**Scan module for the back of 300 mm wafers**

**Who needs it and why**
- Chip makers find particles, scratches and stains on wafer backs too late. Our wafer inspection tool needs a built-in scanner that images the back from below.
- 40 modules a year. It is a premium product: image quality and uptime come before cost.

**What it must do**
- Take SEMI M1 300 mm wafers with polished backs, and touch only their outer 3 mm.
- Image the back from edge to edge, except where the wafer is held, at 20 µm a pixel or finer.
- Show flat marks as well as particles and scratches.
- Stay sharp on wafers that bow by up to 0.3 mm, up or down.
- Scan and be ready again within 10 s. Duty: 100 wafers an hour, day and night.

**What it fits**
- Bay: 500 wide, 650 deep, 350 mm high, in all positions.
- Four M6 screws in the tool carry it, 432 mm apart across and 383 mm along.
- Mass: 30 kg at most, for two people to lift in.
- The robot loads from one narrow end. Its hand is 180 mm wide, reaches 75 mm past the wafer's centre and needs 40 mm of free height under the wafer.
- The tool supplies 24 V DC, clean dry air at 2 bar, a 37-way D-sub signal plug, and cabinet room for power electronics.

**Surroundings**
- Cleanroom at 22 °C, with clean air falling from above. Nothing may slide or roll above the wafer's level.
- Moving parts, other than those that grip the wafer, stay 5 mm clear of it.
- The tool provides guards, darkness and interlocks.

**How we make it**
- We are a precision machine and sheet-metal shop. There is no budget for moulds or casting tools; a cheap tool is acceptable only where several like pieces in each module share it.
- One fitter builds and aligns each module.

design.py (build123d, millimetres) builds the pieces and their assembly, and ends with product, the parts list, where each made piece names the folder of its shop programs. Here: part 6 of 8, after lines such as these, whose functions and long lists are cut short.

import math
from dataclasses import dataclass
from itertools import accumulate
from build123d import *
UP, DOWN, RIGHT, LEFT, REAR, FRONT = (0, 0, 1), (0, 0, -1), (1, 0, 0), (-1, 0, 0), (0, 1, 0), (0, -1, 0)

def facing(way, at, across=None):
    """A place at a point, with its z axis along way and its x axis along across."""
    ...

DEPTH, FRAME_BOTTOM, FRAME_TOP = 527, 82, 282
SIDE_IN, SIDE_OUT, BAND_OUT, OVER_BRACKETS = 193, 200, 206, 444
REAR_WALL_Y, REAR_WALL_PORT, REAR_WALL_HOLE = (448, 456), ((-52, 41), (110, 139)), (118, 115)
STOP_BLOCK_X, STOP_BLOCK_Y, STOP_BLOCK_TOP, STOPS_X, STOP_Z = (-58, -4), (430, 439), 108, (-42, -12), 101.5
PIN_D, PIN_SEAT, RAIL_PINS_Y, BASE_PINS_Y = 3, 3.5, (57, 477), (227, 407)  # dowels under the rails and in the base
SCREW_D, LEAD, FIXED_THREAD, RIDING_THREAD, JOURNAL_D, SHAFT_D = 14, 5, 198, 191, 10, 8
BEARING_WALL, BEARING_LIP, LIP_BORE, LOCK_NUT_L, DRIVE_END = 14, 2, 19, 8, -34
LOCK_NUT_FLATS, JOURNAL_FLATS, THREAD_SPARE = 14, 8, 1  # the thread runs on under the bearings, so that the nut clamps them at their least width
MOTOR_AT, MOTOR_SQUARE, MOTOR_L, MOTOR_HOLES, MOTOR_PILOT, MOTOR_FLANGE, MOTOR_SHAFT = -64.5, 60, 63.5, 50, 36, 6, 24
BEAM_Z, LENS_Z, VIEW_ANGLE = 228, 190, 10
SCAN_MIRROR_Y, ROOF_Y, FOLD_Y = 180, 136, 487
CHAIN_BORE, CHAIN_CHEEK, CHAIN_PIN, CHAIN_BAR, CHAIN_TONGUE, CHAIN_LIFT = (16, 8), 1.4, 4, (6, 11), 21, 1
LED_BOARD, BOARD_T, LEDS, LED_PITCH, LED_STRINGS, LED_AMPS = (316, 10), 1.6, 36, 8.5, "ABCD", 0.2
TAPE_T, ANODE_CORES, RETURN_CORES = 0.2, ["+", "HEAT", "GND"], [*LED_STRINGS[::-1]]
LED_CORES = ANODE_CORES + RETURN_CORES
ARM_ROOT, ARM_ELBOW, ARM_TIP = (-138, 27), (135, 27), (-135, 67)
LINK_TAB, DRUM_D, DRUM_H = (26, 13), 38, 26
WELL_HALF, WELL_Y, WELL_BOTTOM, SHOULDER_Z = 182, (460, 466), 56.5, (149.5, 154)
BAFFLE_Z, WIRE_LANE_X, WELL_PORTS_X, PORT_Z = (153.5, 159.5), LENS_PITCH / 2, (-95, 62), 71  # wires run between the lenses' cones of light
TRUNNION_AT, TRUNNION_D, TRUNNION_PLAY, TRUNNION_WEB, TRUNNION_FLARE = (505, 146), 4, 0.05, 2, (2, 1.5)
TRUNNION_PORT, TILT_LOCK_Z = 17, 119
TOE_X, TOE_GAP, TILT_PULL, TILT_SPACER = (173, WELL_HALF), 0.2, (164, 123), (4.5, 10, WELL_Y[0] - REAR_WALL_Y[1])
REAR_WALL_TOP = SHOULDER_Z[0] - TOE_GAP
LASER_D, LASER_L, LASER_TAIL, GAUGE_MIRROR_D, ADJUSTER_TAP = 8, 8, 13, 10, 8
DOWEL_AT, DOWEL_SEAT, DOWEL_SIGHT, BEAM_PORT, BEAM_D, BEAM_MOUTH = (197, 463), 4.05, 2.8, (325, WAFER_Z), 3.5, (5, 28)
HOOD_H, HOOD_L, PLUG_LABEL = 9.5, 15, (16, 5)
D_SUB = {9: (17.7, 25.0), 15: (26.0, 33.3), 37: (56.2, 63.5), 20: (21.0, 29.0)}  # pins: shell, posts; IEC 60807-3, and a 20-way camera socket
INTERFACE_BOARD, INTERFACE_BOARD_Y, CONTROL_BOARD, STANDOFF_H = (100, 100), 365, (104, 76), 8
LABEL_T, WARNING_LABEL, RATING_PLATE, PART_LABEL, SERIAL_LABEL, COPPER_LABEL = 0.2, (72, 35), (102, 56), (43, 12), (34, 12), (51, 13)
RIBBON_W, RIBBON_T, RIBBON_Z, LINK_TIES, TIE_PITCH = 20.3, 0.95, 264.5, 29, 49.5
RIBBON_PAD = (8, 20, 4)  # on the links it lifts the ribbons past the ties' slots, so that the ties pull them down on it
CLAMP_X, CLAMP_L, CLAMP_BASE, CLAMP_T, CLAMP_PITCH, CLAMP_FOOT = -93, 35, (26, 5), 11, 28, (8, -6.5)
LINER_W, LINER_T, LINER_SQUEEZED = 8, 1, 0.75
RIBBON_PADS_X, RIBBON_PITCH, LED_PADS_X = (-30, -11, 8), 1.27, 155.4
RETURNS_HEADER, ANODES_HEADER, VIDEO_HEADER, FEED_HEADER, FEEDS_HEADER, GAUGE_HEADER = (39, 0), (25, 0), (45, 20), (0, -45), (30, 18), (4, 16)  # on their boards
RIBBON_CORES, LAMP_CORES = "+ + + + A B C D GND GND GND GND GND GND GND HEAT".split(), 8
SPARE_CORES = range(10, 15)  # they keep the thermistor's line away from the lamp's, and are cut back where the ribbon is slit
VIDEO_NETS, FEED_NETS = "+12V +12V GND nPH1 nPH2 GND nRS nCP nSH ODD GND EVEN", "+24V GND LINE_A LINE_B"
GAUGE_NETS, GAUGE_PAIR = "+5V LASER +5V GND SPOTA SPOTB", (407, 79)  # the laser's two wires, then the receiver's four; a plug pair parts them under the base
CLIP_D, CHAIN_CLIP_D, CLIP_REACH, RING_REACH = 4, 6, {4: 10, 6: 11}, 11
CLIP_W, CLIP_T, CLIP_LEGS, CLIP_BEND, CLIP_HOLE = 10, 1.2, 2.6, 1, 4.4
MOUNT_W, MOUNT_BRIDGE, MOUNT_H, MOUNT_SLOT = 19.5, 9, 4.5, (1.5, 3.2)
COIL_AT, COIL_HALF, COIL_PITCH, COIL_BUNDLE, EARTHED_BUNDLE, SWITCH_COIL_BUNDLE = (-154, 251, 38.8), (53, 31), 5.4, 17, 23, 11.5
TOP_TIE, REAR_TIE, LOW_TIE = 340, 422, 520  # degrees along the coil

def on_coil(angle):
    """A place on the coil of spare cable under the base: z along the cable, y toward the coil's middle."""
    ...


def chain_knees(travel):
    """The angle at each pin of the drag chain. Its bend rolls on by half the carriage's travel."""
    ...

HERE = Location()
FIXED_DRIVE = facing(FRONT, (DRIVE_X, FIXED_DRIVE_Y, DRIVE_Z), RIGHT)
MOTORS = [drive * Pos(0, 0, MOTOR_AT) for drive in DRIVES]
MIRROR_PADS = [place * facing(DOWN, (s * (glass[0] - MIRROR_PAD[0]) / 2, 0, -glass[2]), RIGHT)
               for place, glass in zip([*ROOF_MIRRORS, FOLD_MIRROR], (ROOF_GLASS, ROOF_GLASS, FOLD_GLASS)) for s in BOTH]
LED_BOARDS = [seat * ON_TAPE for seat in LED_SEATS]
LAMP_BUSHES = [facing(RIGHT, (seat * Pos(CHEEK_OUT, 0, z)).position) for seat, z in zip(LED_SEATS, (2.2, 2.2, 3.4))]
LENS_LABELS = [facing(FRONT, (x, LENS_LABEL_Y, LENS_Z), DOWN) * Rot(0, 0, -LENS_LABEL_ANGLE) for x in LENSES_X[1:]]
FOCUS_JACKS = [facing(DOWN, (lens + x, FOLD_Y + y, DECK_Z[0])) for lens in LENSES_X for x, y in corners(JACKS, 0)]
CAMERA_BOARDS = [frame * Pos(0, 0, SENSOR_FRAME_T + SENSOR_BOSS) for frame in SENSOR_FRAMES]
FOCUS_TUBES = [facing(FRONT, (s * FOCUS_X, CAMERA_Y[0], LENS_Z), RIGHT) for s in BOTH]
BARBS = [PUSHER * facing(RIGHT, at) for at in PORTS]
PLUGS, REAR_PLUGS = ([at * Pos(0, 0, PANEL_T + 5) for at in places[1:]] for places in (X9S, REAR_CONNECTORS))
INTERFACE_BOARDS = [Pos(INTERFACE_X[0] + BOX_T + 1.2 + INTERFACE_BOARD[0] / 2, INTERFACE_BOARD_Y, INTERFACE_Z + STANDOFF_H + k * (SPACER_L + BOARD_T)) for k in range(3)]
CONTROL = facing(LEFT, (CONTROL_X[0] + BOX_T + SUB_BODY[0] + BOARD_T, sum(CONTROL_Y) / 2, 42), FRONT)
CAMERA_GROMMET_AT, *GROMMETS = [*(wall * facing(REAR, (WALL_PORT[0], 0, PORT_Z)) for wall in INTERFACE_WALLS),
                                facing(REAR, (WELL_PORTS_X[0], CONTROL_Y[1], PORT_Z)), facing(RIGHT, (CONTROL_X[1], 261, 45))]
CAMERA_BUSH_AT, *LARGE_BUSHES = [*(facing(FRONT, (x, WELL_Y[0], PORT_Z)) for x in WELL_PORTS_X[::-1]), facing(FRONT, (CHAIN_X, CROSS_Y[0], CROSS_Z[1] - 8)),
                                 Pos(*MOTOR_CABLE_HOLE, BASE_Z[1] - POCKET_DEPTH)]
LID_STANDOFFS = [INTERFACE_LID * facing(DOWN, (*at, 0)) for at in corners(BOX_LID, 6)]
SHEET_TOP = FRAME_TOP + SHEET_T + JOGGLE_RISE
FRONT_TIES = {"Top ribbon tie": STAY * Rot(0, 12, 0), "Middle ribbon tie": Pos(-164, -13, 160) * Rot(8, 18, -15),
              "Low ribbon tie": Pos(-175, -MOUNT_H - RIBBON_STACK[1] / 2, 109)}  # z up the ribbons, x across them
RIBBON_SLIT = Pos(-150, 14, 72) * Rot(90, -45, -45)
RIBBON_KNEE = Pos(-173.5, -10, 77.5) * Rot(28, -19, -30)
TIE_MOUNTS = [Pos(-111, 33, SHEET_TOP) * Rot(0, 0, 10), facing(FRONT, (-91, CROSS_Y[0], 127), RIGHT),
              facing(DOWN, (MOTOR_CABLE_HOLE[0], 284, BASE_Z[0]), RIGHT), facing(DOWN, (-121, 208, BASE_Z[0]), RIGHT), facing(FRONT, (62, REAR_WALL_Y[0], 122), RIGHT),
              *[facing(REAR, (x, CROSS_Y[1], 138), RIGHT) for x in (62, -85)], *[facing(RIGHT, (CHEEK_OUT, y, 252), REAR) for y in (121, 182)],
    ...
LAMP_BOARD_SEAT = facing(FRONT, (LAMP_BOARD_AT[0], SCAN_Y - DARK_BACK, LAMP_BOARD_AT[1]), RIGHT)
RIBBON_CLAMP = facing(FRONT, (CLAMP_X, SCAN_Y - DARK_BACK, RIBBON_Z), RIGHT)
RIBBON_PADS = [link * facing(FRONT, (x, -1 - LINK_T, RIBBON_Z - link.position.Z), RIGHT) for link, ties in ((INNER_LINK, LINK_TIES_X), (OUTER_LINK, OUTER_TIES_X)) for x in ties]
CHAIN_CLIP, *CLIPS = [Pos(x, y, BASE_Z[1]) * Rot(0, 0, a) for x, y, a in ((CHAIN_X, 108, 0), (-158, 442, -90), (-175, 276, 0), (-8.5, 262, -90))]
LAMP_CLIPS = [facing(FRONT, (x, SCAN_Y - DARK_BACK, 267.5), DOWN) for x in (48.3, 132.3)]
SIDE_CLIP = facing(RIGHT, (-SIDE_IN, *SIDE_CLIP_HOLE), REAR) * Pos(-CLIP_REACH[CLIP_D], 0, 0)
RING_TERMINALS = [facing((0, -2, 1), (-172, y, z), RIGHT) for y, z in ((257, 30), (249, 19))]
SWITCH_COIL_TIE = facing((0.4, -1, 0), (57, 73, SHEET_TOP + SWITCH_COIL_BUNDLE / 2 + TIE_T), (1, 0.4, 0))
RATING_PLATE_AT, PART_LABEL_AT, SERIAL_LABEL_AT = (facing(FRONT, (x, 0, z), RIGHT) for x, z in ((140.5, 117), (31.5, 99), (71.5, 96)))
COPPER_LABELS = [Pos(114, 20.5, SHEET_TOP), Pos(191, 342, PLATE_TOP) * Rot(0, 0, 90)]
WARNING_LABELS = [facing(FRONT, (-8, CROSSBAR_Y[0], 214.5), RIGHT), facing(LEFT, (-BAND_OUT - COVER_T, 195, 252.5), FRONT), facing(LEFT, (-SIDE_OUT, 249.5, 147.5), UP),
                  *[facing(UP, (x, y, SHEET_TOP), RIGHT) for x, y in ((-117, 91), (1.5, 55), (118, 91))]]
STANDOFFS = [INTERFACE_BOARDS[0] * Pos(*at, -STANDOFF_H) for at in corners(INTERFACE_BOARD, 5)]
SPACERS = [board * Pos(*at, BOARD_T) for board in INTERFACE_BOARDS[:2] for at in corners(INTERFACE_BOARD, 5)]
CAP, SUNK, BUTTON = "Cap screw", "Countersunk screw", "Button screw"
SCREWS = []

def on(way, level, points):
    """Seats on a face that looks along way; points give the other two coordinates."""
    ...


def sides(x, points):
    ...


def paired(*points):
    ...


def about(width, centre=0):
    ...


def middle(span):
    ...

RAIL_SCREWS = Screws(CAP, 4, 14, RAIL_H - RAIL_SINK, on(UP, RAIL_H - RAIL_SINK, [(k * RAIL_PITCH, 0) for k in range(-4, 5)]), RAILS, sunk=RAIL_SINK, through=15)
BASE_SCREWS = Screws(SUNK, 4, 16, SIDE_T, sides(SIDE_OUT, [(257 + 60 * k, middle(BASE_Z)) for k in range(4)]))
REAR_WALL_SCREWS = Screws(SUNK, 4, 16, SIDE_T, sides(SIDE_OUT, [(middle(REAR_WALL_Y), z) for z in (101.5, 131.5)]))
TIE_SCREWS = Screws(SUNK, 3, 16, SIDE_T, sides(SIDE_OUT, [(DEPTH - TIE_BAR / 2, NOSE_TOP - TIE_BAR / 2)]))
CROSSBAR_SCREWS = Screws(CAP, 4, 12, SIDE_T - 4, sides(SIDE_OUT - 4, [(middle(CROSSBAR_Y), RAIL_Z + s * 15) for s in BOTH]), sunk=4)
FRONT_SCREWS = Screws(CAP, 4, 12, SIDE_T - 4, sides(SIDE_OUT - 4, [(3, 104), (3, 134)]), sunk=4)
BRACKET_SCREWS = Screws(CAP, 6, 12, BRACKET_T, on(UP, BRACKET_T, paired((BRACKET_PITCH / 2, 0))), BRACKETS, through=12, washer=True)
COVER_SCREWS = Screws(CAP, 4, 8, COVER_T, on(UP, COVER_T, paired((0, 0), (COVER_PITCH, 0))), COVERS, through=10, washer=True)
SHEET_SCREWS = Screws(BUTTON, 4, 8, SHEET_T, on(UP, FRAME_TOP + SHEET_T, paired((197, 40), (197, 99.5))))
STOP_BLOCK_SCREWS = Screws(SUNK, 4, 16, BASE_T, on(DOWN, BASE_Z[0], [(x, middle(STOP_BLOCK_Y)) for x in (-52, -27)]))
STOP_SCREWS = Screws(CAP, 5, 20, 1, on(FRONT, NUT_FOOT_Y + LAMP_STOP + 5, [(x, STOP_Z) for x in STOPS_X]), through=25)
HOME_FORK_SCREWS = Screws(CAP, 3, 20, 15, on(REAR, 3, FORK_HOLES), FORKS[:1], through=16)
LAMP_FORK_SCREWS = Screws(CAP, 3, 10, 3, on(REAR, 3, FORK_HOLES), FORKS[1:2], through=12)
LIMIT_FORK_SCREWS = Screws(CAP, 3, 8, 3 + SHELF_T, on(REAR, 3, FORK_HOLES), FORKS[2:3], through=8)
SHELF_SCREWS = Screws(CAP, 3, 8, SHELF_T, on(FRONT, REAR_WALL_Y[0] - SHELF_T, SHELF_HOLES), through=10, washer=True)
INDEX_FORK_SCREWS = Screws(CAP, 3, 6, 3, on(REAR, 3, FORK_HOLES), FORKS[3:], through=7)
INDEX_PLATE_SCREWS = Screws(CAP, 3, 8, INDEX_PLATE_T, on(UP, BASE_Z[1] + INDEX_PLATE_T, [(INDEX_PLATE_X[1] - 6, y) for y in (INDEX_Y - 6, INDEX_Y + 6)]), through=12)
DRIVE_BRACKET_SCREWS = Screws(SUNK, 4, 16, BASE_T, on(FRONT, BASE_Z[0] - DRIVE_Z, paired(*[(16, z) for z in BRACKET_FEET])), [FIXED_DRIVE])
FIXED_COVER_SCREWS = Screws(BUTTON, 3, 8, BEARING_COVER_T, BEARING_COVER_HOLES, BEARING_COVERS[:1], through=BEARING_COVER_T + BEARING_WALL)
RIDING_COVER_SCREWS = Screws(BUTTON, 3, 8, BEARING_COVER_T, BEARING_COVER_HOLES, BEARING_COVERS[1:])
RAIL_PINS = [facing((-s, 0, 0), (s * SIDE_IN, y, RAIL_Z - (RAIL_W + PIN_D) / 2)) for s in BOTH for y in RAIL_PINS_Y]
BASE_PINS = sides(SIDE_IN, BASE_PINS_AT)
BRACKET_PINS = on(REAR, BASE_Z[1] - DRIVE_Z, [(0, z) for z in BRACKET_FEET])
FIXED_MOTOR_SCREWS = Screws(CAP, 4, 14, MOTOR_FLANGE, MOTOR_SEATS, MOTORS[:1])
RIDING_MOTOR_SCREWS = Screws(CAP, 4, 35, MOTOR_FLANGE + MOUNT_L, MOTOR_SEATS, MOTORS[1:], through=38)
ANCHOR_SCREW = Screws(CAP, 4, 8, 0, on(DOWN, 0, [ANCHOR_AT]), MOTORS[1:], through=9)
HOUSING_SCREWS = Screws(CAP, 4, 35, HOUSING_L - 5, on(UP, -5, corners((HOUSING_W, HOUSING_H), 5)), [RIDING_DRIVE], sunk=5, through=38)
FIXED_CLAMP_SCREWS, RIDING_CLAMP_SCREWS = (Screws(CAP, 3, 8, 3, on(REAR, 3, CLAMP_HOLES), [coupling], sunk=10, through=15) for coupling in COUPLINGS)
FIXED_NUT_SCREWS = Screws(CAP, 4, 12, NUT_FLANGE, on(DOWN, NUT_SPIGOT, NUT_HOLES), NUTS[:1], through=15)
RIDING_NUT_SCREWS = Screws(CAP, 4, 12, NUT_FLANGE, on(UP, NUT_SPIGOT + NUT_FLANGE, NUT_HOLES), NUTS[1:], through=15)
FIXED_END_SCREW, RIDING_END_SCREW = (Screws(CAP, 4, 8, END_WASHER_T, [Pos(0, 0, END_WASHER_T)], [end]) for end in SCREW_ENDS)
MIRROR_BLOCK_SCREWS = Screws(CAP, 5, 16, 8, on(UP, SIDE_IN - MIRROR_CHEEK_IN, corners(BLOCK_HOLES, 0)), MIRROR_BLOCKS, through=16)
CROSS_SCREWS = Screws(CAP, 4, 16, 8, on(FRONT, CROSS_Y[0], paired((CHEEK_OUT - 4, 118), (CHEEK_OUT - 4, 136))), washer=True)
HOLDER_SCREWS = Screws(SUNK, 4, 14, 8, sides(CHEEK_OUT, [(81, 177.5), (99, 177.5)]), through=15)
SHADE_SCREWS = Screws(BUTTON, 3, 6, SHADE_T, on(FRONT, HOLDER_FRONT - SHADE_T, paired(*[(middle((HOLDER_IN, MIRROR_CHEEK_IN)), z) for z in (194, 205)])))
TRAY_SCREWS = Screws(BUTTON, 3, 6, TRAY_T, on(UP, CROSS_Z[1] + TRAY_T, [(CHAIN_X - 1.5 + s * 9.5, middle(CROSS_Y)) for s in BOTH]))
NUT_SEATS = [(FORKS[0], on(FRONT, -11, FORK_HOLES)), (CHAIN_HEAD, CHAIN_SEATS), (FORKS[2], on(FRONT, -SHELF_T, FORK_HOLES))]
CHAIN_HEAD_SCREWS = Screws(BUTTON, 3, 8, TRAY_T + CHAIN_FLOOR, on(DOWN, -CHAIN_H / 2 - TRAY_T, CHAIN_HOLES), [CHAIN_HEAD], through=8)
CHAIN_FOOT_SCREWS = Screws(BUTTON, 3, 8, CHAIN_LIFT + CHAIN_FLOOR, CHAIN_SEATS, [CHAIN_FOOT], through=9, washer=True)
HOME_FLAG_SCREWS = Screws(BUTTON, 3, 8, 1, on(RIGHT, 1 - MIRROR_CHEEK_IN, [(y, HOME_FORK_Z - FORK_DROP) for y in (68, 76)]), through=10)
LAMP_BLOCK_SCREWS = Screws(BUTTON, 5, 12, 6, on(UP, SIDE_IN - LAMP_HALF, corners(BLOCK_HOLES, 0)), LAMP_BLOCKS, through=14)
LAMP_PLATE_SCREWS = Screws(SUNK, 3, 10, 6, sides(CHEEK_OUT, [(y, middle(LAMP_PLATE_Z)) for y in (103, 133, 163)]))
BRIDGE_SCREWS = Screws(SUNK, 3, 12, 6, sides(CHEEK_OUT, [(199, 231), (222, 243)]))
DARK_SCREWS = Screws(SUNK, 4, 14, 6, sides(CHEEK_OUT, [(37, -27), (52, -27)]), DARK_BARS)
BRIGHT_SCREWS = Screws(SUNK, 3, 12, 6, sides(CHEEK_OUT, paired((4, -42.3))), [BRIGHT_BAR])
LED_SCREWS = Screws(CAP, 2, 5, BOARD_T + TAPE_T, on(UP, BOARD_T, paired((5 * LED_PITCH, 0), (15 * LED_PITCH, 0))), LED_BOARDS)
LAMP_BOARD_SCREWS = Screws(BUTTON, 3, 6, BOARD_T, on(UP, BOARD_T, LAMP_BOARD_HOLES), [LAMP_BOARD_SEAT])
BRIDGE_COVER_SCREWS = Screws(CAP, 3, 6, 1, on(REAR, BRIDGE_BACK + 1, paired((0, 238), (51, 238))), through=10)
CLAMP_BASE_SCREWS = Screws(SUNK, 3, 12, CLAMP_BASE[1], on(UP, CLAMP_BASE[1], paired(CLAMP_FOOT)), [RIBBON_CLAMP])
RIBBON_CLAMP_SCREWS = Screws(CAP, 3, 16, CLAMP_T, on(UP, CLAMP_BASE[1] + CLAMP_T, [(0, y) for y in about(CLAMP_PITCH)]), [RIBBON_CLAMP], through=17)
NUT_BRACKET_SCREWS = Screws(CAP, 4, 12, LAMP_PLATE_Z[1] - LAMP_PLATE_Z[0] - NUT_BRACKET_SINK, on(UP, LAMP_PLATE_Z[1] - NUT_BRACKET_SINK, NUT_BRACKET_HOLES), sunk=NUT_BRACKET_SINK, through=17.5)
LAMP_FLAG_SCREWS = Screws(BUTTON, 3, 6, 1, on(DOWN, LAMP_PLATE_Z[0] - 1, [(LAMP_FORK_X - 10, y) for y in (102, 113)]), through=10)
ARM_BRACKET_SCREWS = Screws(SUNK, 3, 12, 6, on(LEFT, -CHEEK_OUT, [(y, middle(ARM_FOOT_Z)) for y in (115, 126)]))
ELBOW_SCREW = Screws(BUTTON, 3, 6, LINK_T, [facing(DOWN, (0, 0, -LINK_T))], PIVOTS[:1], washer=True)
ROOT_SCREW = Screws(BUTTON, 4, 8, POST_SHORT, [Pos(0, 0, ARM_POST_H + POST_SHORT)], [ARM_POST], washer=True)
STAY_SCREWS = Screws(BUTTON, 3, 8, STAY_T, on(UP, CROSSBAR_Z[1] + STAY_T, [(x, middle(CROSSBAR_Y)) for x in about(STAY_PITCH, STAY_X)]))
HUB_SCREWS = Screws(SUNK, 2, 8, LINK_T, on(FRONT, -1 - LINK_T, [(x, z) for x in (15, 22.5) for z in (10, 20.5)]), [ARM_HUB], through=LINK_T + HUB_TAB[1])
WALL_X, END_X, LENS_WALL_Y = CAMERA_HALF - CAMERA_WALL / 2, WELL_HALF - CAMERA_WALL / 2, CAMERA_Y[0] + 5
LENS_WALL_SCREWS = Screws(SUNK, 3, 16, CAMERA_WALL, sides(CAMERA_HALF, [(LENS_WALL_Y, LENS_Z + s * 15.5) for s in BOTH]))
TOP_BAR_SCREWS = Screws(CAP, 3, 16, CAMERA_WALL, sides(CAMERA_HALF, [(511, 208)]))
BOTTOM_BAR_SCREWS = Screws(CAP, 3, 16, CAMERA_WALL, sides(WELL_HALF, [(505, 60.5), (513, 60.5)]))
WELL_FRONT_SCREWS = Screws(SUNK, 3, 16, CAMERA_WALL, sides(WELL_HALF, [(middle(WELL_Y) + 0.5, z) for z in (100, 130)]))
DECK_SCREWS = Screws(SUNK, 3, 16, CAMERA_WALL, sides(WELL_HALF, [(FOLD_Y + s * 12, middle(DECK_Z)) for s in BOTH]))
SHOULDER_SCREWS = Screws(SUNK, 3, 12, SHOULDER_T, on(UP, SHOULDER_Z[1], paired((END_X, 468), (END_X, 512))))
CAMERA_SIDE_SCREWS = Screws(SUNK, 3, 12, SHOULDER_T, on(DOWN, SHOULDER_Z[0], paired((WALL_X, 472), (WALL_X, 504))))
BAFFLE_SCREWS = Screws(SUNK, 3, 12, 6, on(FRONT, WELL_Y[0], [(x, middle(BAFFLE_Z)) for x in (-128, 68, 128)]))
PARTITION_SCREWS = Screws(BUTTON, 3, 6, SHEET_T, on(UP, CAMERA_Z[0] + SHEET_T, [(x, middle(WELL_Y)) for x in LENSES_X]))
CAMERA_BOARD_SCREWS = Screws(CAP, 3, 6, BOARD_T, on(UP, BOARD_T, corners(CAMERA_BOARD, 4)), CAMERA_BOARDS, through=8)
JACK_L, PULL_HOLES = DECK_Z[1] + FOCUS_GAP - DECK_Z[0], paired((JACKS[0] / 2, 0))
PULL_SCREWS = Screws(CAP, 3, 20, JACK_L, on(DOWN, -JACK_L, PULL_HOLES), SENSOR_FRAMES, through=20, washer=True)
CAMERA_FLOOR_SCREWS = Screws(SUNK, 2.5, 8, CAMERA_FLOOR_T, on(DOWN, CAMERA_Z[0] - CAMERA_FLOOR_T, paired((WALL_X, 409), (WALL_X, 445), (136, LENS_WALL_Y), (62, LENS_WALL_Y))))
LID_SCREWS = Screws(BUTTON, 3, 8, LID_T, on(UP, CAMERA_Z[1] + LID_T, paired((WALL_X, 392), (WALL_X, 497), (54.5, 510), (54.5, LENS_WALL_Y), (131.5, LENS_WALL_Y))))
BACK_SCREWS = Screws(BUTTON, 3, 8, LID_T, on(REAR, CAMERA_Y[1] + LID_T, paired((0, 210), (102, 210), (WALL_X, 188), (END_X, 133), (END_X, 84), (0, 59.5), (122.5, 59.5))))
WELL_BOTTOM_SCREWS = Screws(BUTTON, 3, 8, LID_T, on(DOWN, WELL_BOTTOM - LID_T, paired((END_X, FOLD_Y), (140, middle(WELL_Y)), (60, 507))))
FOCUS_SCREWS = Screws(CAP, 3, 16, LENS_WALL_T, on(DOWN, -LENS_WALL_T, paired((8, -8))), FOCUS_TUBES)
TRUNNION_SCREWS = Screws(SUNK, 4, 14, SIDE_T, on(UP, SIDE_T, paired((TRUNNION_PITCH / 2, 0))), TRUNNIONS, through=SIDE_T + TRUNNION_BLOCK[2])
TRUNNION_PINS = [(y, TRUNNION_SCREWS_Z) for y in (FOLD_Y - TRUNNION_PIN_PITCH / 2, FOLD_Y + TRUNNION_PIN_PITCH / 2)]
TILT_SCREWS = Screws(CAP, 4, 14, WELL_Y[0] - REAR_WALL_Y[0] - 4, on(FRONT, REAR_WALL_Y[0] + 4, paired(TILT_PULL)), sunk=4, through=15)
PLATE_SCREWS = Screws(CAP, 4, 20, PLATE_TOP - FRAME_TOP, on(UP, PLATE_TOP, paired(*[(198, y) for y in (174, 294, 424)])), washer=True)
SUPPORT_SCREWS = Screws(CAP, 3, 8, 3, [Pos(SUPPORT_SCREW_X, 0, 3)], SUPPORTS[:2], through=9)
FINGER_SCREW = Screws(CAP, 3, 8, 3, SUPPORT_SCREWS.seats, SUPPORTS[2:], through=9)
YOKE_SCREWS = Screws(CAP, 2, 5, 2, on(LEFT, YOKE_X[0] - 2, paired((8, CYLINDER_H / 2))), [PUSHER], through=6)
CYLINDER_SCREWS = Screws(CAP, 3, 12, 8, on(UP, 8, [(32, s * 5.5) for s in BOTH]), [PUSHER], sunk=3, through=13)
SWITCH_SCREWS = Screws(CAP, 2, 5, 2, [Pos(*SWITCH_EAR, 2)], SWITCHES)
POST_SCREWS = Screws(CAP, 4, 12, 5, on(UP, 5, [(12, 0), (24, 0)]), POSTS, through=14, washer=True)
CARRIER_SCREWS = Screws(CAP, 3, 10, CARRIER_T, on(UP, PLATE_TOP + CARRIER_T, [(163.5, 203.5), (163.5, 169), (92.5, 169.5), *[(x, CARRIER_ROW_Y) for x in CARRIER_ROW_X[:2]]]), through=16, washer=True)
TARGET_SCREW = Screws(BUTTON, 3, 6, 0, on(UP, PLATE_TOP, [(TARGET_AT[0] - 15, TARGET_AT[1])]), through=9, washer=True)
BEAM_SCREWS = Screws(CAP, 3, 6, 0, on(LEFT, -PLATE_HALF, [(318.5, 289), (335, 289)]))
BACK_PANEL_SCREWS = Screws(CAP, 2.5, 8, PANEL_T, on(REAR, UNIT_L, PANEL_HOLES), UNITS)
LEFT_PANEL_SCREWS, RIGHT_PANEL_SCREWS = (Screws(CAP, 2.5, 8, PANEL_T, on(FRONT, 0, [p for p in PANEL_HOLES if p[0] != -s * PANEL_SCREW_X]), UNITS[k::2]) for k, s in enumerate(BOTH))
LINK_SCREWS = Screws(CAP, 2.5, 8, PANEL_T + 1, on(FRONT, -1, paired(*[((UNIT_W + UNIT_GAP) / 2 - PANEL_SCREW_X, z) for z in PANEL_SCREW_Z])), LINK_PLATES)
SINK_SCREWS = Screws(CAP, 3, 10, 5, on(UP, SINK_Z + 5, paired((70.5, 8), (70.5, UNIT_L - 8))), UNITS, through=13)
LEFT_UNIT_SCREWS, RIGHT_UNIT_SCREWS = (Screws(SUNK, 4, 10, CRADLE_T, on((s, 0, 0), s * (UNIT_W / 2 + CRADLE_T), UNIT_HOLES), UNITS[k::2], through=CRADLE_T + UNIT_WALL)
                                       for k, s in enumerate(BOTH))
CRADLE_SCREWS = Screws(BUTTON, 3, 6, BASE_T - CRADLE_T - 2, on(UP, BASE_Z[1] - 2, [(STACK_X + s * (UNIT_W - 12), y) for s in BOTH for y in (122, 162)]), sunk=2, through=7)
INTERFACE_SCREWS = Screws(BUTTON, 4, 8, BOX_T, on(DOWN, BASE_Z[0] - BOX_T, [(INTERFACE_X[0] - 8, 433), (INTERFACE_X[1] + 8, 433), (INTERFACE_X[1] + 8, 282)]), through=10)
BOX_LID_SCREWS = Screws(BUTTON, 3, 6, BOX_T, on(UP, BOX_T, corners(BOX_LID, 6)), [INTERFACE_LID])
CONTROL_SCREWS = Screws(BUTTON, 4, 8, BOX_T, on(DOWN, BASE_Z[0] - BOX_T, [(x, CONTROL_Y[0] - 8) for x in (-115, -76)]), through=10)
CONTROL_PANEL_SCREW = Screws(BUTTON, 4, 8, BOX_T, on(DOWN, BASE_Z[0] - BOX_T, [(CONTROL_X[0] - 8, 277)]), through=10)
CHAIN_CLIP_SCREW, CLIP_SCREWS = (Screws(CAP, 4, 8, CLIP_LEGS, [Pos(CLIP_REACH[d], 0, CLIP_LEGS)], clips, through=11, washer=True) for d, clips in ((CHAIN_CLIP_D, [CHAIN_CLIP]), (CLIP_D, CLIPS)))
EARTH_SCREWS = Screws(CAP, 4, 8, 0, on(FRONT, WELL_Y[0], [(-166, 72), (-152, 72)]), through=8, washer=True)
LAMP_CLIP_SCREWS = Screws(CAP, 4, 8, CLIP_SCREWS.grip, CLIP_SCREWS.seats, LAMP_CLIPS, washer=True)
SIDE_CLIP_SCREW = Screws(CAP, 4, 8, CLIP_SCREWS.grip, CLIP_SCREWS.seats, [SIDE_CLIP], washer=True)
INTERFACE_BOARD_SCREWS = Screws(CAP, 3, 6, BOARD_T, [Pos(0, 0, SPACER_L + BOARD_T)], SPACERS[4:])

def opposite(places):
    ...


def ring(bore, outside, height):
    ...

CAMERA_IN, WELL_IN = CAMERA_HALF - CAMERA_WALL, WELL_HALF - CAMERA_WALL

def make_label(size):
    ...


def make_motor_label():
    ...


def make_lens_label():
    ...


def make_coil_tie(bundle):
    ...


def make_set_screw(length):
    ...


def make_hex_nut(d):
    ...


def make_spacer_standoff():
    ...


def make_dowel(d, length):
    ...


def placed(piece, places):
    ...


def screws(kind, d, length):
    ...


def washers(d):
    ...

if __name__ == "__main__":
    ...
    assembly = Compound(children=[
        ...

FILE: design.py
        on_coil(LOW_TIE) * Rot(0, 0, -50) * make_coil_tie(COIL_BUNDLE),  # Low coil tie
        SWITCH_COIL_TIE * make_coil_tie(SWITCH_COIL_BUNDLE),  # Switch cable tie

        RATING_PLATE_AT * make_label(RATING_PLATE),  # Rating plate
        PART_LABEL_AT * make_label(PART_LABEL),  # Part label
        SERIAL_LABEL_AT * make_label(SERIAL_LABEL),  # Serial label
        *placed(make_label(WARNING_LABEL), WARNING_LABELS),  # Warning label
        *placed(make_label(COPPER_LABEL), COPPER_LABELS),  # Copper label
        *placed(make_label(PLUG_LABEL), [plug * Pos(0, 0, HOOD_L) for plug in PLUGS]),  # Plug label
        *placed(make_motor_label(), [motor * facing(DOWN, (0, 0, -MOTOR_L)) for motor in MOTORS]),  # Motor label
        *placed(make_lens_label(), LENS_LABELS),  # Lens label

        *placed(ring(3, 4.2, STANDOFF_H), STANDOFFS + LID_STANDOFFS),  # Standoff
        *placed(make_spacer_standoff(), SPACERS),  # Board spacer
        *placed(make_dowel(PIN_D, 6), [pin * Pos(0, 0, -PIN_SEAT) for pin in RAIL_PINS]),  # Dowel 3x6
        *placed(make_dowel(PIN_D, 10), [pin * Pos(0, 0, -PIN_SEAT) for pin in opposite(BASE_PINS) + [FIXED_DRIVE * at for at in BRACKET_PINS]] + opposite(sides(SIDE_OUT, TRUNNION_PINS))),  # Dowel 3x10
        *placed(make_dowel(3, 12), sides(CAMERA_IN - 5, [(LENS_WALL_Y, LENS_Z)])),  # Dowel 3x12
        *placed(make_dowel(4, 12), on(UP, FRAME_TOP - 6.5, paired(DOWEL_AT))),  # Dowel 4x12
        *placed(make_dowel(TRUNNION_D, 16), sides(WELL_IN - 1, [TRUNNION_AT])),  # Dowel 4x16
        *placed(make_set_screw(5), on(UP, REAR_WALL_TOP + 5, paired((middle(TOE_X), middle(REAR_WALL_Y))))),  # Set screw M4x5
        *placed(make_set_screw(JACK_L), FOCUS_JACKS),  # Set screw M4x12
        *placed(make_set_screw(16), sides(WELL_HALF + 16, [(FOLD_Y, TILT_LOCK_Z)])),  # Set screw M4x16
        *placed(make_hex_nut(3), [frame * seat for frame, seats in NUT_SEATS for seat in seats]),  # Nut M3
        *placed(make_hex_nut(5), on(FRONT, STOP_BLOCK_Y[0], [(x, STOP_Z) for x in STOPS_X])),  # Nut M5
        *washers(3),  # Washer M3
        *washers(4),  # Washer M4
        *washers(6),  # Washer M6
        *screws(BUTTON, 3, 6),  # Button screw M3x6
        *screws(BUTTON, 3, 8),  # Button screw M3x8
        *screws(BUTTON, 4, 8),  # Button screw M4x8
        *screws(BUTTON, 5, 12),  # Button screw M5x12
        *screws(CAP, 2, 5),  # Cap screw M2x5
        *screws(CAP, 2.5, 8),  # Cap screw M2.5x8
        *screws(CAP, 3, 6),  # Cap screw M3x6
        *screws(CAP, 3, 8),  # Cap screw M3x8
        *screws(CAP, 3, 10),  # Cap screw M3x10
        *screws(CAP, 3, 12),  # Cap screw M3x12
        *screws(CAP, 3, 16),  # Cap screw M3x16
        *screws(CAP, 3, 20),  # Cap screw M3x20
        *screws(CAP, 4, 8),  # Cap screw M4x8
        *screws(CAP, 4, 12),  # Cap screw M4x12
        *screws(CAP, 4, 14),  # Cap screw M4x14
        *screws(CAP, 4, 16),  # Cap screw M4x16
        *screws(CAP, 4, 20),  # Cap screw M4x20
        *screws(CAP, 4, 35),  # Cap screw M4x35
        *screws(CAP, 5, 16),  # Cap screw M5x16
        *screws(CAP, 5, 20),  # Cap screw M5x20
        *screws(CAP, 6, 12),  # Cap screw M6x12
        *screws(SUNK, 2, 8),  # Countersunk screw M2x8
        *screws(SUNK, 2.5, 8),  # Countersunk screw M2.5x8
        *screws(SUNK, 3, 10),  # Countersunk screw M3x10
        *screws(SUNK, 3, 12),  # Countersunk screw M3x12
        *screws(SUNK, 3, 16),  # Countersunk screw M3x16
        *screws(SUNK, 4, 10),  # Countersunk screw M4x10
        *screws(SUNK, 4, 14),  # Countersunk screw M4x14
        *screws(SUNK, 4, 16),  # Countersunk screw M4x16
    ])

    def copies(name, *numbers):
        return [f"{name}-{k}" for k in numbers or (1,)]

    def ones(*names):
        return [f"{name}-1" for name in names]

    def pair(name):
        return ones(f"Left {name}", f"Right {name}")

    def numbered(pattern, name, alike):
        first = 1 + sum(len(s.places) for s in SCREWS[:SCREWS.index(pattern)] if alike(s))
        return copies(name, *range(first, first + len(pattern.places)))

    def layers(pattern):
        """The names of a pattern's washers, if it has any, then those of its screws."""
        under = [numbered(pattern, f"Washer M{pattern.d}", lambda s: s.washer and s.d == pattern.d)] if pattern.washer else []
        return under + [numbered(pattern, pattern.name, lambda s: s.name == pattern.name)]

    def fasteners(*patterns):
        return [name for pattern in patterns for layer in layers(pattern) for name in layer]

    def put(names, way=None, travel=40):
        step = {"put": [names] if isinstance(names, str) else names}
        return {**step, "from": [round(v, 4) for v in way], "travel": travel} if way is not None else step

    def outward(place):
        return tuple(round(v, 4) + 0.0 for v in place.z_axis.direction)

    def fit(*patterns, frame=None, travel=0):
        """The steps that drive these screws; frame picks one place of a repeated pattern."""
        steps = []
        for pattern in patterns:
            ways = {k: outward(at) for k, at in enumerate(pattern.places) if frame is None or k // len(pattern.seats) == frame}
            for way in dict.fromkeys(ways.values()):
                steps += [put([layer[k] for k in ways if ways[k] == way], way, travel or pattern.length + pattern.sunk + 1) for layer in layers(pattern)]
        return steps

    def from_sides(names, travel=30):
        return [put(names[0], LEFT, travel), put(names[1], RIGHT, travel)]

    def group(name, *steps):
        return {"group": name, "steps": list(steps)}

    def stop_screw(k, screw):
        return [group(f"stop {k}", put(screw), put(f"Nut M5-{k}", REAR)), put(f"@stop {k}", FRONT, 30)]

    def made(material, finish, *names):
        return {name: {"folder": name.lower().replace(" ", "_"), "material": material, "finish": finish, **({"threads": THREADS[name]} if name in THREADS else {})} for name in names}

    def bought(name, material, finish, grams, *threads):
        return {"bought": name, "material": material, "finish": finish, "grams": grams, **({"threads": list(threads)} if threads else {})}

    def thread(male, d, pitch, start, end):
        return {"male": male, "d": d, "pitch": pitch, "from": start, "to": end}

    def coaxial(male, d, pitch, start, end):
        return thread(male, d, pitch, (0, 0, start), (0, 0, end))

    def connector(name, pins, grams):
        return bought(name, "steel", "nickel", grams, *[thread(False, 2.85, 0.635, (x, 0, 0), (x, 0, -4)) for x in about(D_SUB[pins][1])])

    def screw_shaft(name, grams, length):
        return bought(name, "bearing steel", "bright steel", grams, coaxial(True, JOURNAL_D, 1, -BEARING_WALL - LOCK_NUT_L, THREAD_SPARE - BEARING_WALL), coaxial(False, 4, 0.7, length, length - 7.5))

    def bearing(kind, k):
        return [f"{kind} bearing inner ring-{k}", f"{kind} bearing outer ring-{k}"]

    def controller(k):
        return group(f"controller {k}", put(f"Controller case-{k}"),
                     group(f"card {k}", put(f"Controller board-{k}"), put([f"Lamp connector-{k}", f"Supply connector-{k}", f"Thermistor connector-{k}", *copies("Power transistor", *range(4 * k - 3, 4 * k + 1))], UP),
                           put(f"Gap pad-{k}", UP), put(f"Front panel-{k}", FRONT), put(copies("Jack post", 2 * k - 1, 2 * k, 2 * k + 7, 2 * k + 8), FRONT)),
                     put(f"@card {k}", FRONT, 115), put(f"Heat sink-{k}", UP), *fit(SINK_SCREWS, frame=k - 1),
                     put(f"Back panel-{k}", REAR), put(copies("Jack post", 2 * k + 25, 2 * k + 26), REAR), *fit(BACK_PANEL_SCREWS, frame=k - 1),
                     *fit(LEFT_PANEL_SCREWS if k % 2 else RIGHT_PANEL_SCREWS, frame=(k - 1) // 2))

    def lamp(k, bar):
        way = outward(LED_BOARDS[k - 1])
        return group(f"lamp {k}", put(bar), put(f"Thermal tape-{k}", way), put(f"LED board-{k}", way), *fit(LED_SCREWS, frame=k - 1))

    def padded(k, glass):
        return group(f"mirror {k}", put(glass), put(copies("Mirror pad", 2 * k - 1, 2 * k), outward(MIRROR_PADS[2 * k - 1])))

    def scan(start, stop, seconds, steps=20):
        """Both motors run alike, and the chain rolls along."""
        stations = [start + (stop - start) * k / steps for k in range(1, steps + 1)]
        return [{"move": {"mirror axis": at, "lamp axis": at, **{f"chain pin {k}": round(knee - drawn, 3) for k, knee, drawn in zip(LINKS, chain_knees(at), chain_knees(0))}},
                 "seconds": seconds / steps, "steady": True} for at in stations]

    def point(place, *at):
        return [round(v, 2) for v in (place * Pos(*at)).position]

    def heading(place, way):
        return [round(v, 4) for v in ((place * Pos(*way)).position - place.position).normalized()]

    def end(copy, by, place, at, out, **more):
        return {"on": copy, "by": by, "at": point(place, *at), "out": heading(place, out), **more}

    def header(board, k, place, at, reach, **more):
        """A board's connector; its wires come free at reach from it."""
        return {"board": board, "ref": f"J{k}", "start": point(place * Pos(*at), *reach), **more}

    def free_plug(copy, kind, place):
        """A plug that hangs on its cable until the host takes it; its housing goes on after threading."""
        return end(copy, kind, place, (0, 0, 0), DOWN, drawn=copy, row=heading(place, RIGHT), fitted_in_place=True)

    def earth_ring(pattern, k, out):
        seat = pattern.places[k]
        return end(layers(pattern)[-1][k], "ring M4", HERE, seat.position, out, row=outward(seat))

    def tie(copy, place, at, along):
        return {"tie": copy, "at": point(place, *at), "along": heading(place, along)}

    def mount(k, along, lift=2.5):
        return tie(f"Tie mount-{k}", TIE_MOUNTS[k - 1], (0, 0, MOUNT_H + lift), along)

    def clip(k, along):
        """Clip 0 holds the cables at the foot of the drag chain."""
        place, name = [CHAIN_CLIP, *CLIPS, SIDE_CLIP, *LAMP_CLIPS][k], ["Chain clip-1", *copies("Cable clip", 1, 2, 3, 4), *copies("Lamp clip", 1, 2)][k]
        return {"by": name, "at": point(place, 0, 0, (CLIP_D if k else CHAIN_CLIP_D) / 2 + CLIP_T), "along": heading(place, along)}

    def harness(name, after, ends, holds, runs, **conductors):
        """Each free length is cut to the way that is given for it, unless a length stands there."""
        def start(stop):
            return Vector(stop.get("start") or stop["at"]) + Vector(stop.get("out", UP)) * (RING_REACH if stop.get("by") == "ring M4" else 0)

        def cut_to_length(via, dressed):
            stops, out = [k for k, stop in enumerate(via) if isinstance(stop, str)], [via[0]]
            for a, b in zip(stops, stops[1:]):
                way = via[a + 1:b]
                if not way or isinstance(way[0], tuple):
                    curve = Edge.make_spline([start((ends | holds)[via[a]]), *map(Vector, way), start((ends | holds)[via[b]])])
                    steps = math.ceil(curve.length / 12)
                    way = [round(curve.length, 1), *([point(HERE, *curve.position_at(k / steps)) for k in range(1, steps)] if dressed else way)]
                out += [*way, via[b]]
            return out
        return {"name": name, "after": after, "ends": {key: {word: value for word, value in stop.items() if word != "start"} for key, stop in ends.items()}, "holds": holds,
                "runs": [{**run, "via": cut_to_length(run["via"], "dressed" in run)} for run in runs], **conductors}

    def run(*via, **how):
        return {"via": list(via), **how}

    def through(bush, *depths):
        return [tuple(point(bush, 0, 0, z)) for z in depths]

    def coiled(lane, start, stop=None):
        """The way round the coil between two angles; lane is the cable's place in the bundle."""
        return [tuple(point(on_coil(angle), *lane)) for angle in range(start, (stop or start) + 1, 15)]

    def cover_end(lane, angle):
        return {"at": point(on_coil(angle), *lane), "along": heading(on_coil(angle), UP)}

    def motor_wires(name):
        return [[f"{name} {net}", f"motor.{k}", f"plug.{k}", size, amps] for k, (net, size, amps) in MOTOR_WIRES.items()]

    def resolver_cable(name, kind):
        """The resolver's lines have a screen of their own; its drain wire takes a pin."""
        return [{"kind": f"4x0.08 screened {kind}", "d": 2.4, "from": "motor", "to": "plug",
                 "cores": [[f"{name} {net}", str(k), str(k), colour, 0.05] for k, (net, colour) in enumerate(RESOLVER_CORES.items(), 5)]}]

    def fork_wires(plug, **forks):
        return [[f"{fork} {net}", f"{fork}.{n}", f"{plug}.{3 * k + n}", forks[fork].format(colour), 0.03] for k, fork in enumerate(forks) for n, (net, colour) in enumerate(SENSOR_WIRES, 1)]

    def coded(net, gauge):
        """Size, colour and current of a wire between two boards."""
        return [f"AWG{gauge} red", 0.15] if net[0] == "+" else [f"AWG{gauge} black", 0.15] if net == "GND" else [f"AWG{gauge} white", 0.04]

    def ribbon(k, tail, *lead):
        """One of the three ribbons that lie on each other from the lamps, over the cable arm, to the controllers. There it is slit into a tail for each plug."""
        lift, layer, (x, y), z = 2 * (k - 1), (k - 0.5) * RIBBON_T, ARM_ELBOW, RIBBON_Z
        bend, lane = DRUM_D / 2 + 2 + lift, (2.7, -2.7, 0)[k - 1]
        top, mid, low, slit = [place * Pos(0, (k - 2) * RIBBON_T) for place in (*FRONT_TIES.values(), RIBBON_SLIT)]
        knee, link = RIBBON_KNEE * Pos(0, lift - 2), RIBBON_PADS[0] * facing(RIGHT, (0, 0, RIBBON_PAD[2] + layer))
        cores = [(n, f"L{k}{core}", LED_AMPS if n <= LAMP_CORES else 0.001) for n, core in enumerate(RIBBON_CORES, 1) if n not in SPARE_CORES]

        def station(place, **how):
            return {**how, "at": point(place, 0, 0, 0), "along": heading(place, UP), "row": heading(place, LEFT)}

        def gripped(copy, place, bed):
            return {"by": copy, "at": point(place, 0, 0, bed + layer), "along": heading(place, RIGHT), "row": DOWN}

        def between(start, stop, *reaches):
            out, back = reaches or [0.36 * (stop.position - start.position).length] * 2
            curve = Edge.make_bezier(start.position, (start * Pos(0, 0, out)).position, (stop * Pos(0, 0, -back)).position, stop.position)
            return [tuple(point(HERE, *(curve @ (n / 6)))) for n in range(1, 6)]

        def plug(name, pins, place, x):
            return end(f"{name} connector-{k + 1}", f"D-sub {pins}", place, (x, HOOD_H / 2, 9), REAR, drawn=f"{name} plug-{k}", row=REAR, pitch=1, keyed="label")
        under_base = {"side": tie("Tie mount-20", TIE_MOUNTS[19], (-lane, 0, MOUNT_H + 1.5), FRONT), "back": tie("Tie mount-21", TIE_MOUNTS[20], (0, 1.35 - lane, MOUNT_H + 1.5), RIGHT)}
        return harness(f"Lamp ribbon {k}", "Lamp plug-1",
                       {"lamps": header("Lamp board-1", k, LAMP_BOARD_SEAT, (RIBBON_PADS_X[k - 1], 0), ON_PADS, out=LEFT), "slit": station(slit, by="strip"),
                        "plug": plug("Lamp", 15, PLUGS[k - 1], -7), "rear": plug("Thermistor", 9, REAR_PLUGS[k - 1], 0)},
                       {"top": station(top, by="Top ribbon tie-1"), "low": station(low, by="Low ribbon tie-1"), "clamp": gripped("Ribbon liner-1", RIBBON_CLAMP, CLAMP_BASE[1] + LINER_SQUEEZED),
                        **{name: hold for name, hold in under_base.items() if name in ("side", *lead)},
                        **{f"arm{n}": gripped(copy, place, RIBBON_PAD[2]) for n, (copy, place) in enumerate(zip(INNER_TIES + OUTER_TIES, RIBBON_PADS), 1)}},
                       [run("plug", *tail, (-137, 21, 67 + 1.5 * k), "slit", cover="sleeve", dressed=True),
                        run("slit", (-146 - lane, 26, 70 + k), (-154 - lane, 40, 71), (-164 - lane, 58, 71), (-168 - lane, 100, 70), "side",
                            (-167 - lane, 176, 78), (-150, 189 + lane, 77), *lead, "rear", cover="sleeve", dressed=True),
                        run("slit", *between(slit, knee), *between(knee, low), "low", *between(low, mid), *between(mid, top), "top",
                            *between(top, link, 62 - 2 * lift, 27), "arm1", "arm2", "arm3", "arm4", "arm5",
                            (x, y - bend, z), (x + bend + 4, y, z), (x, y + bend, z), "arm6", "arm7", "arm8", (lift - 112, 71 + lift, z), (lift - 132, 88, z), (lift - 116, 105 - lift / 2, z), "clamp", "lamps")],
                       cables=[{"kind": "black ribbon 16-way", "from": "slit", "to": "lamps", "cores": [[net, str(n), str(n), "black", amps] for n, net, amps in cores]}],
                       wires=[[net, f"plug.{n}" if n <= LAMP_CORES else f"rear.{n - LAMP_CORES}", f"slit.{n}", "AWG28 black", amps] for n, net, amps in cores])

    def gauge_plug(other, out):
        return {"by": "JST SM 6", "at": [WELL_PORTS_X[0], *GAUGE_PAIR], "out": out, "row": RIGHT, "mates": f"{other}.pair", "fitted_in_place": True, "after": "@control box",
                "start": point(Pos(WELL_PORTS_X[0], *GAUGE_PAIR), *(Vector(out) * 12))}

    def gauge_runs(s, name):
        """The wires of the laser or the receiver keep to the lane between two lenses, down to the well."""
        x = s * WIRE_LANE_X
        return [run(name, (x, 386, 188.5), (x, 406, 177), f"{name} floor"), run(f"{name} floor", (x, 458, 171), (x, 469, 168), (x, 471, 156), f"{name} well", dressed=True)]

    def hose(k, *way):
        return harness(f"Air hose {k}", "Switch plug-1", {"barb": end(f"Hose barb-{k}", "fitting", BARBS[k - 1], (0, 0, 9), UP), "host": {"by": "open", "at": way[-1], "out": (1, 0.3, 0)}}, {},
                       [run("barb", *way[:-1], "host")], cables=[{"kind": "blue PU hose 3x2", "d": 3, "from": "barb", "to": "host"}])

    def earth_lead(k, *way):
        return harness(f"Earth lead {k}", "Lamp plug-1", {"camera": earth_ring(EARTH_SCREWS, k - 1, (-1, -0.3, 0.2 - 0.6 * (k - 1))), "host": end(f"Ring terminal-{k}", "lead", RING_TERMINALS[k - 1], (0, 0, 0), DOWN)}, {},
                       [run("camera", *way, "host", dressed=True)], wires=[["PE", "camera.1", "host.1", "1.5 mm2 green"]])

    MOTOR_WIRES = {**{k: (net, f"AWG24 {colour} flex", 2.5) for k, (net, colour) in enumerate({"A+": "black", "A-": "brown", "B+": "white", "B-": "blue"}.items(), 1)},
                   10: ("FG", "AWG26 grey flex", 0.05)}
    RESOLVER_CORES = {"EXC": "white", "SIN": "brown", "COS": "blue", "COM": "grey", "SCREEN": "black"}
    SENSOR_WIRES = [("+24V", "orange"), ("0V", "green"), ("OUT", "yellow")]
    BONDED_CORNER = max(range(4), key=lambda k: RIDING_MOTOR_SCREWS.places[k].position.dot(Vector(1, 0, -1)))  # lower right
    ON_PADS, PLUG_RIGHT, PLUG_FRONT, PLUG_UNDER, PLUG_OVER = (0, 0, BOARD_T + 0.6), (6, 0, BOARD_T + 2), (0, -6, BOARD_T + 2), (0, 0, -7), (0, 0, BOARD_T + 9)
    MOTOR_LANE, FORKS_LANE, LAMP_FORK_LANE, EARTH_LANES = (0, 2.2), (-2.7, -2.6), (-2.7, -6.5), ((-9, -2), (-7.5, -5.5))
    INNER_TIES, OUTER_TIES, COIL_TIES = copies("Link tie", 1, 2, 3, 4, 5), copies("Outer link tie", 1, 2, 3), ("Top coil tie", "Rear coil tie", "Low coil tie")
    INNER_PADS, OUTER_PADS = copies("Ribbon pad", 1, 2, 3, 4, 5), copies("Ribbon pad", 6, 7, 8)
    IN_BRACKET = (0, -middle(CHAIN_BAR), 0)
    LYING = SHEET_TOP + 2  # hoses and cables on the top sheet

    # Supplies, all from the host: 24 V, 0.85 A to each of the four lamp controllers (Supply connector, fused at 1.25 A, and each string at 0.315 A; the anodes have AWG26 and 2 A contacts);
    # 24 V, 0.55 A to the control box (Power socket, fused at 0.8 A for its 1 A contacts, and each interface board at 0.25 A);
    # 2.5 A a phase from a closed-loop driver to each motor (Motor plug); clean dry air, 2 bar, from a 5/2 valve (Air hose 1 and 2).
    # Loads: Motor-1 by "Fixed motor", Motor-2 by "Riding motor"; three lamps of four strings at 0.2 A, and their thermistors, by "Lamp ribbon 1" to 3 and "Lamps".
    # From the control box: three interface boards by "Feeds" and their line sensors by "Cameras", laser and receiver by "Gauge lead" and "Gauge", Fork sensor-4 by "Index fork".
    # To the host's inputs: the other forks by "Forks" and "Riding motor", the cylinder's switches by "Grip switches". Stop button and interlocks are the host's.
    HARNESSES = [
        ribbon(1, [(55, 40, 40), (43, 30, 53), (6, 18, 66), (-26, 14, 73), (-48, 14, 66), (-72, 14, 58), (-98, 14, 62), (-122, 14, 67)], "back", (10, 191, 74), (54, 184, 52)),
        ribbon(2, [(-102, 40, 72), (-96, 32, 67), (-91, 30, 55), (-80, 30, 47), (-68, 30, 56), (-62, 30, 74), (-53, 28, 81), (-45, 25, 73), (-54, 24, 64), (-74, 24, 58), (-101, 24, 62), (-124, 21, 69)],
               (-115, 184, 77)),
        ribbon(3, [(57, 42, 75), (40, 34, 86), (10, 27, 87), (-20, 21, 85), (-34, 19, 78), (-49, 19, 68), (-73, 19, 61), (-100, 19, 65), (-122, 17, 73)], "back", (10, 189, 79), (52, 184, 77)),

        harness("Lamps", "Tie mount-8",
                {"returns": header("Lamp board-1", 4, LAMP_BOARD_SEAT, RETURNS_HEADER, PLUG_RIGHT), "anodes": header("Lamp board-1", 5, LAMP_BOARD_SEAT, ANODES_HEADER, PLUG_OVER),
                 **{f"lamp{k}": header(f"LED board-{k}", 1, place, (LED_PADS_X, 0), ON_PADS, out=RIGHT) for k, place in enumerate(LED_BOARDS, 1)}},
                {"near": clip(5, REAR), "far": clip(6, REAR), "front": mount(8, RIGHT), "rear": mount(9, RIGHT, 1.5)},
                [run("returns", "near", "far", (160, 106, 267), (173, 107, 259), "front", cover="ties"), run("anodes", (-2, 91, 265), (20, 99, 267), "near"), run("front", (176, 150, 249), "rear"),
                 run("front", (179, 134, 257), *through(LAMP_BUSHES[1], 6, -3), "lamp2"), run("front", (179, 150, 254), *through(LAMP_BUSHES[2], 5, -3), "lamp3"),
                 run("rear", (178, 193, 257), *through(LAMP_BUSHES[0], 6, -3), "lamp1")],
                wires=[[f"L{k}{core}>{'ANODE' if core == '+' else core}", f"{plug}.{len(cores) * (k - 1) + n}", f"lamp{k}.{LED_CORES.index(core) + 1}",
                        *(("AWG26 red", 4 * LED_AMPS) if core == "+" else ("AWG30 black", LED_AMPS if core in RETURN_CORES else 0.001))]
                       for plug, cores in (("anodes", ANODE_CORES), ("returns", RETURN_CORES)) for k in (1, 2, 3) for n, core in enumerate(cores, 1)]),
        # Each sensor has a ready-made lead, wired pin for pin: each video and each clock runs in a micro-coaxial line of its own, with the screens on the GND pins.
        harness("Cameras", "@lens box",
                {**{f"sensor{k}": header(f"Camera board-{k}", 1, place, (0, 0), PLUG_UNDER) for k, place in enumerate(CAMERA_BOARDS, 1)},
                 **{f"card{k}": header(f"Interface board-{k}", 2, place, VIDEO_HEADER, PLUG_RIGHT, keyed="label", after="@interface box") for k, place in enumerate(INTERFACE_BOARDS, 1)}},
                {"left": mount(14, RIGHT, 2), "right": mount(15, RIGHT), "join": {"at": [WELL_PORTS_X[1], 471, PORT_Z - 2], "along": FRONT}, "box": {**mount(17, REAR, 3), "after": "@interface box"}},
                [run("sensor1", (-103, 488, 81), (-90, 494, 76), "left", (-53, 502, 76), (-10, 499, 76), "right", (48, 496, 72), (59, 486, 68), "join", *through(CAMERA_GROMMET_AT, 0), "box"),
                 run("sensor2", (3, 488, 81), (15, 493, 76), "right"), run("sensor3", (104, 487, 78), (88, 487, 68), (68, 483, 68), "join"),
                 *[run("box", (68 + 4 * (3 - k), 402, 72 - 3 * (3 - k)), (72 + 4 * (3 - k), 388, board.position.Z + 14), (58, 385, board.position.Z + 5), f"card{k}") for k, board in enumerate(INTERFACE_BOARDS, 1)]],
                cables=[{"kind": "12-way micro coax lead", "d": 2.4, "from": f"sensor{k}", "to": f"card{k}", "amps": 0.1} for k in (1, 2, 3)]),
        harness("Gauge", "@lens box",
                {"pair": gauge_plug("Gauge lead", REAR), "laser": end("Focus laser-1", "solder", FOCUS_TUBES[0], (0, 0, -LASER_TAIL), DOWN, row=RIGHT, pitch=2),
                 "receiver": end("Focus receiver-1", "lead", FOCUS_TUBES[1], (0, 0, -LASER_TAIL), DOWN)},
                {**{f"{name} {place}": mount(k + n, REAR, 1.5) for place, k in (("floor", 10), ("well", 12)) for n, name in enumerate(("laser", "receiver"))},
                 "sill": mount(24, LEFT, 1.5), "port": mount(23, LEFT, 1.5), "under": {**mount(16, REAR, 1.5), "after": "@control box"}},
                [*gauge_runs(-1, "laser"), run("laser well", (-WIRE_LANE_X, 471, 96), (-WIRE_LANE_X, 471, 84), (-59, 472, 74), "port", cover="twisted"),
                 *gauge_runs(1, "receiver"), run("receiver well", (WIRE_LANE_X, 471, 96), (WIRE_LANE_X, 471, 84), (44, 471, 75), "sill", "port", cover="twisted"),
                 run("port", (-90, 474, PORT_Z), *through(LARGE_BUSHES[0], -5, 3), "under", "pair", cover="twisted")],
                wires=[[net, f"pair.{n}", f"laser.{n}" if n < 3 else f"receiver.{n - 2}", *coded(net, 28)] for n, net in enumerate(GAUGE_NETS.split(), 1)]),
        harness("Gauge lead", "@control card", {"card": header("Control board-1", 4, CONTROL, GAUGE_HEADER, PLUG_UNDER), "pair": gauge_plug("Gauge", FRONT)},
                {"under": {**mount(25, REAR, 1.5), "after": "@control box"}},
                [run("pair", "under", *through(GROMMETS[1], 4, -5), (-84, 322, 64), (-90, 301, 60), "card", cover="twisted")],
                wires=[[net, f"card.{n}", f"pair.{n}", *coded(net, 28)] for n, net in enumerate(GAUGE_NETS.split(), 1)]),
        harness("Feeds", "@control card",
                {"control": header("Control board-1", 5, CONTROL, FEEDS_HEADER, PLUG_UNDER, keyed="label"),
                 **{f"card{k}": header(f"Interface board-{k}", 3, place, FEED_HEADER, PLUG_FRONT) for k, place in enumerate(INTERFACE_BOARDS, 1)}},
                {"join": {"at": [-21, 286, 68], "along": (0.2, 1, -0.6)}},
                [run("control", (-90, 267, 53), *through(GROMMETS[2], -5, 4), (-38, 255, 55), (-25, 258, 68), *through(GROMMETS[0], 0), "join", cover="twisted"),
                 *[run("join", (-14, 296, board.position.Z + 11 - k), f"card{k}", cover="twisted") for k, board in enumerate(INTERFACE_BOARDS, 1)]],
                wires=[[net, f"control.{4 * (k - 1) + n}", f"card{k}.{n}", *coded(net, 26)] for k in (1, 2, 3) for n, net in enumerate(FEED_NETS.split(), 1)]),
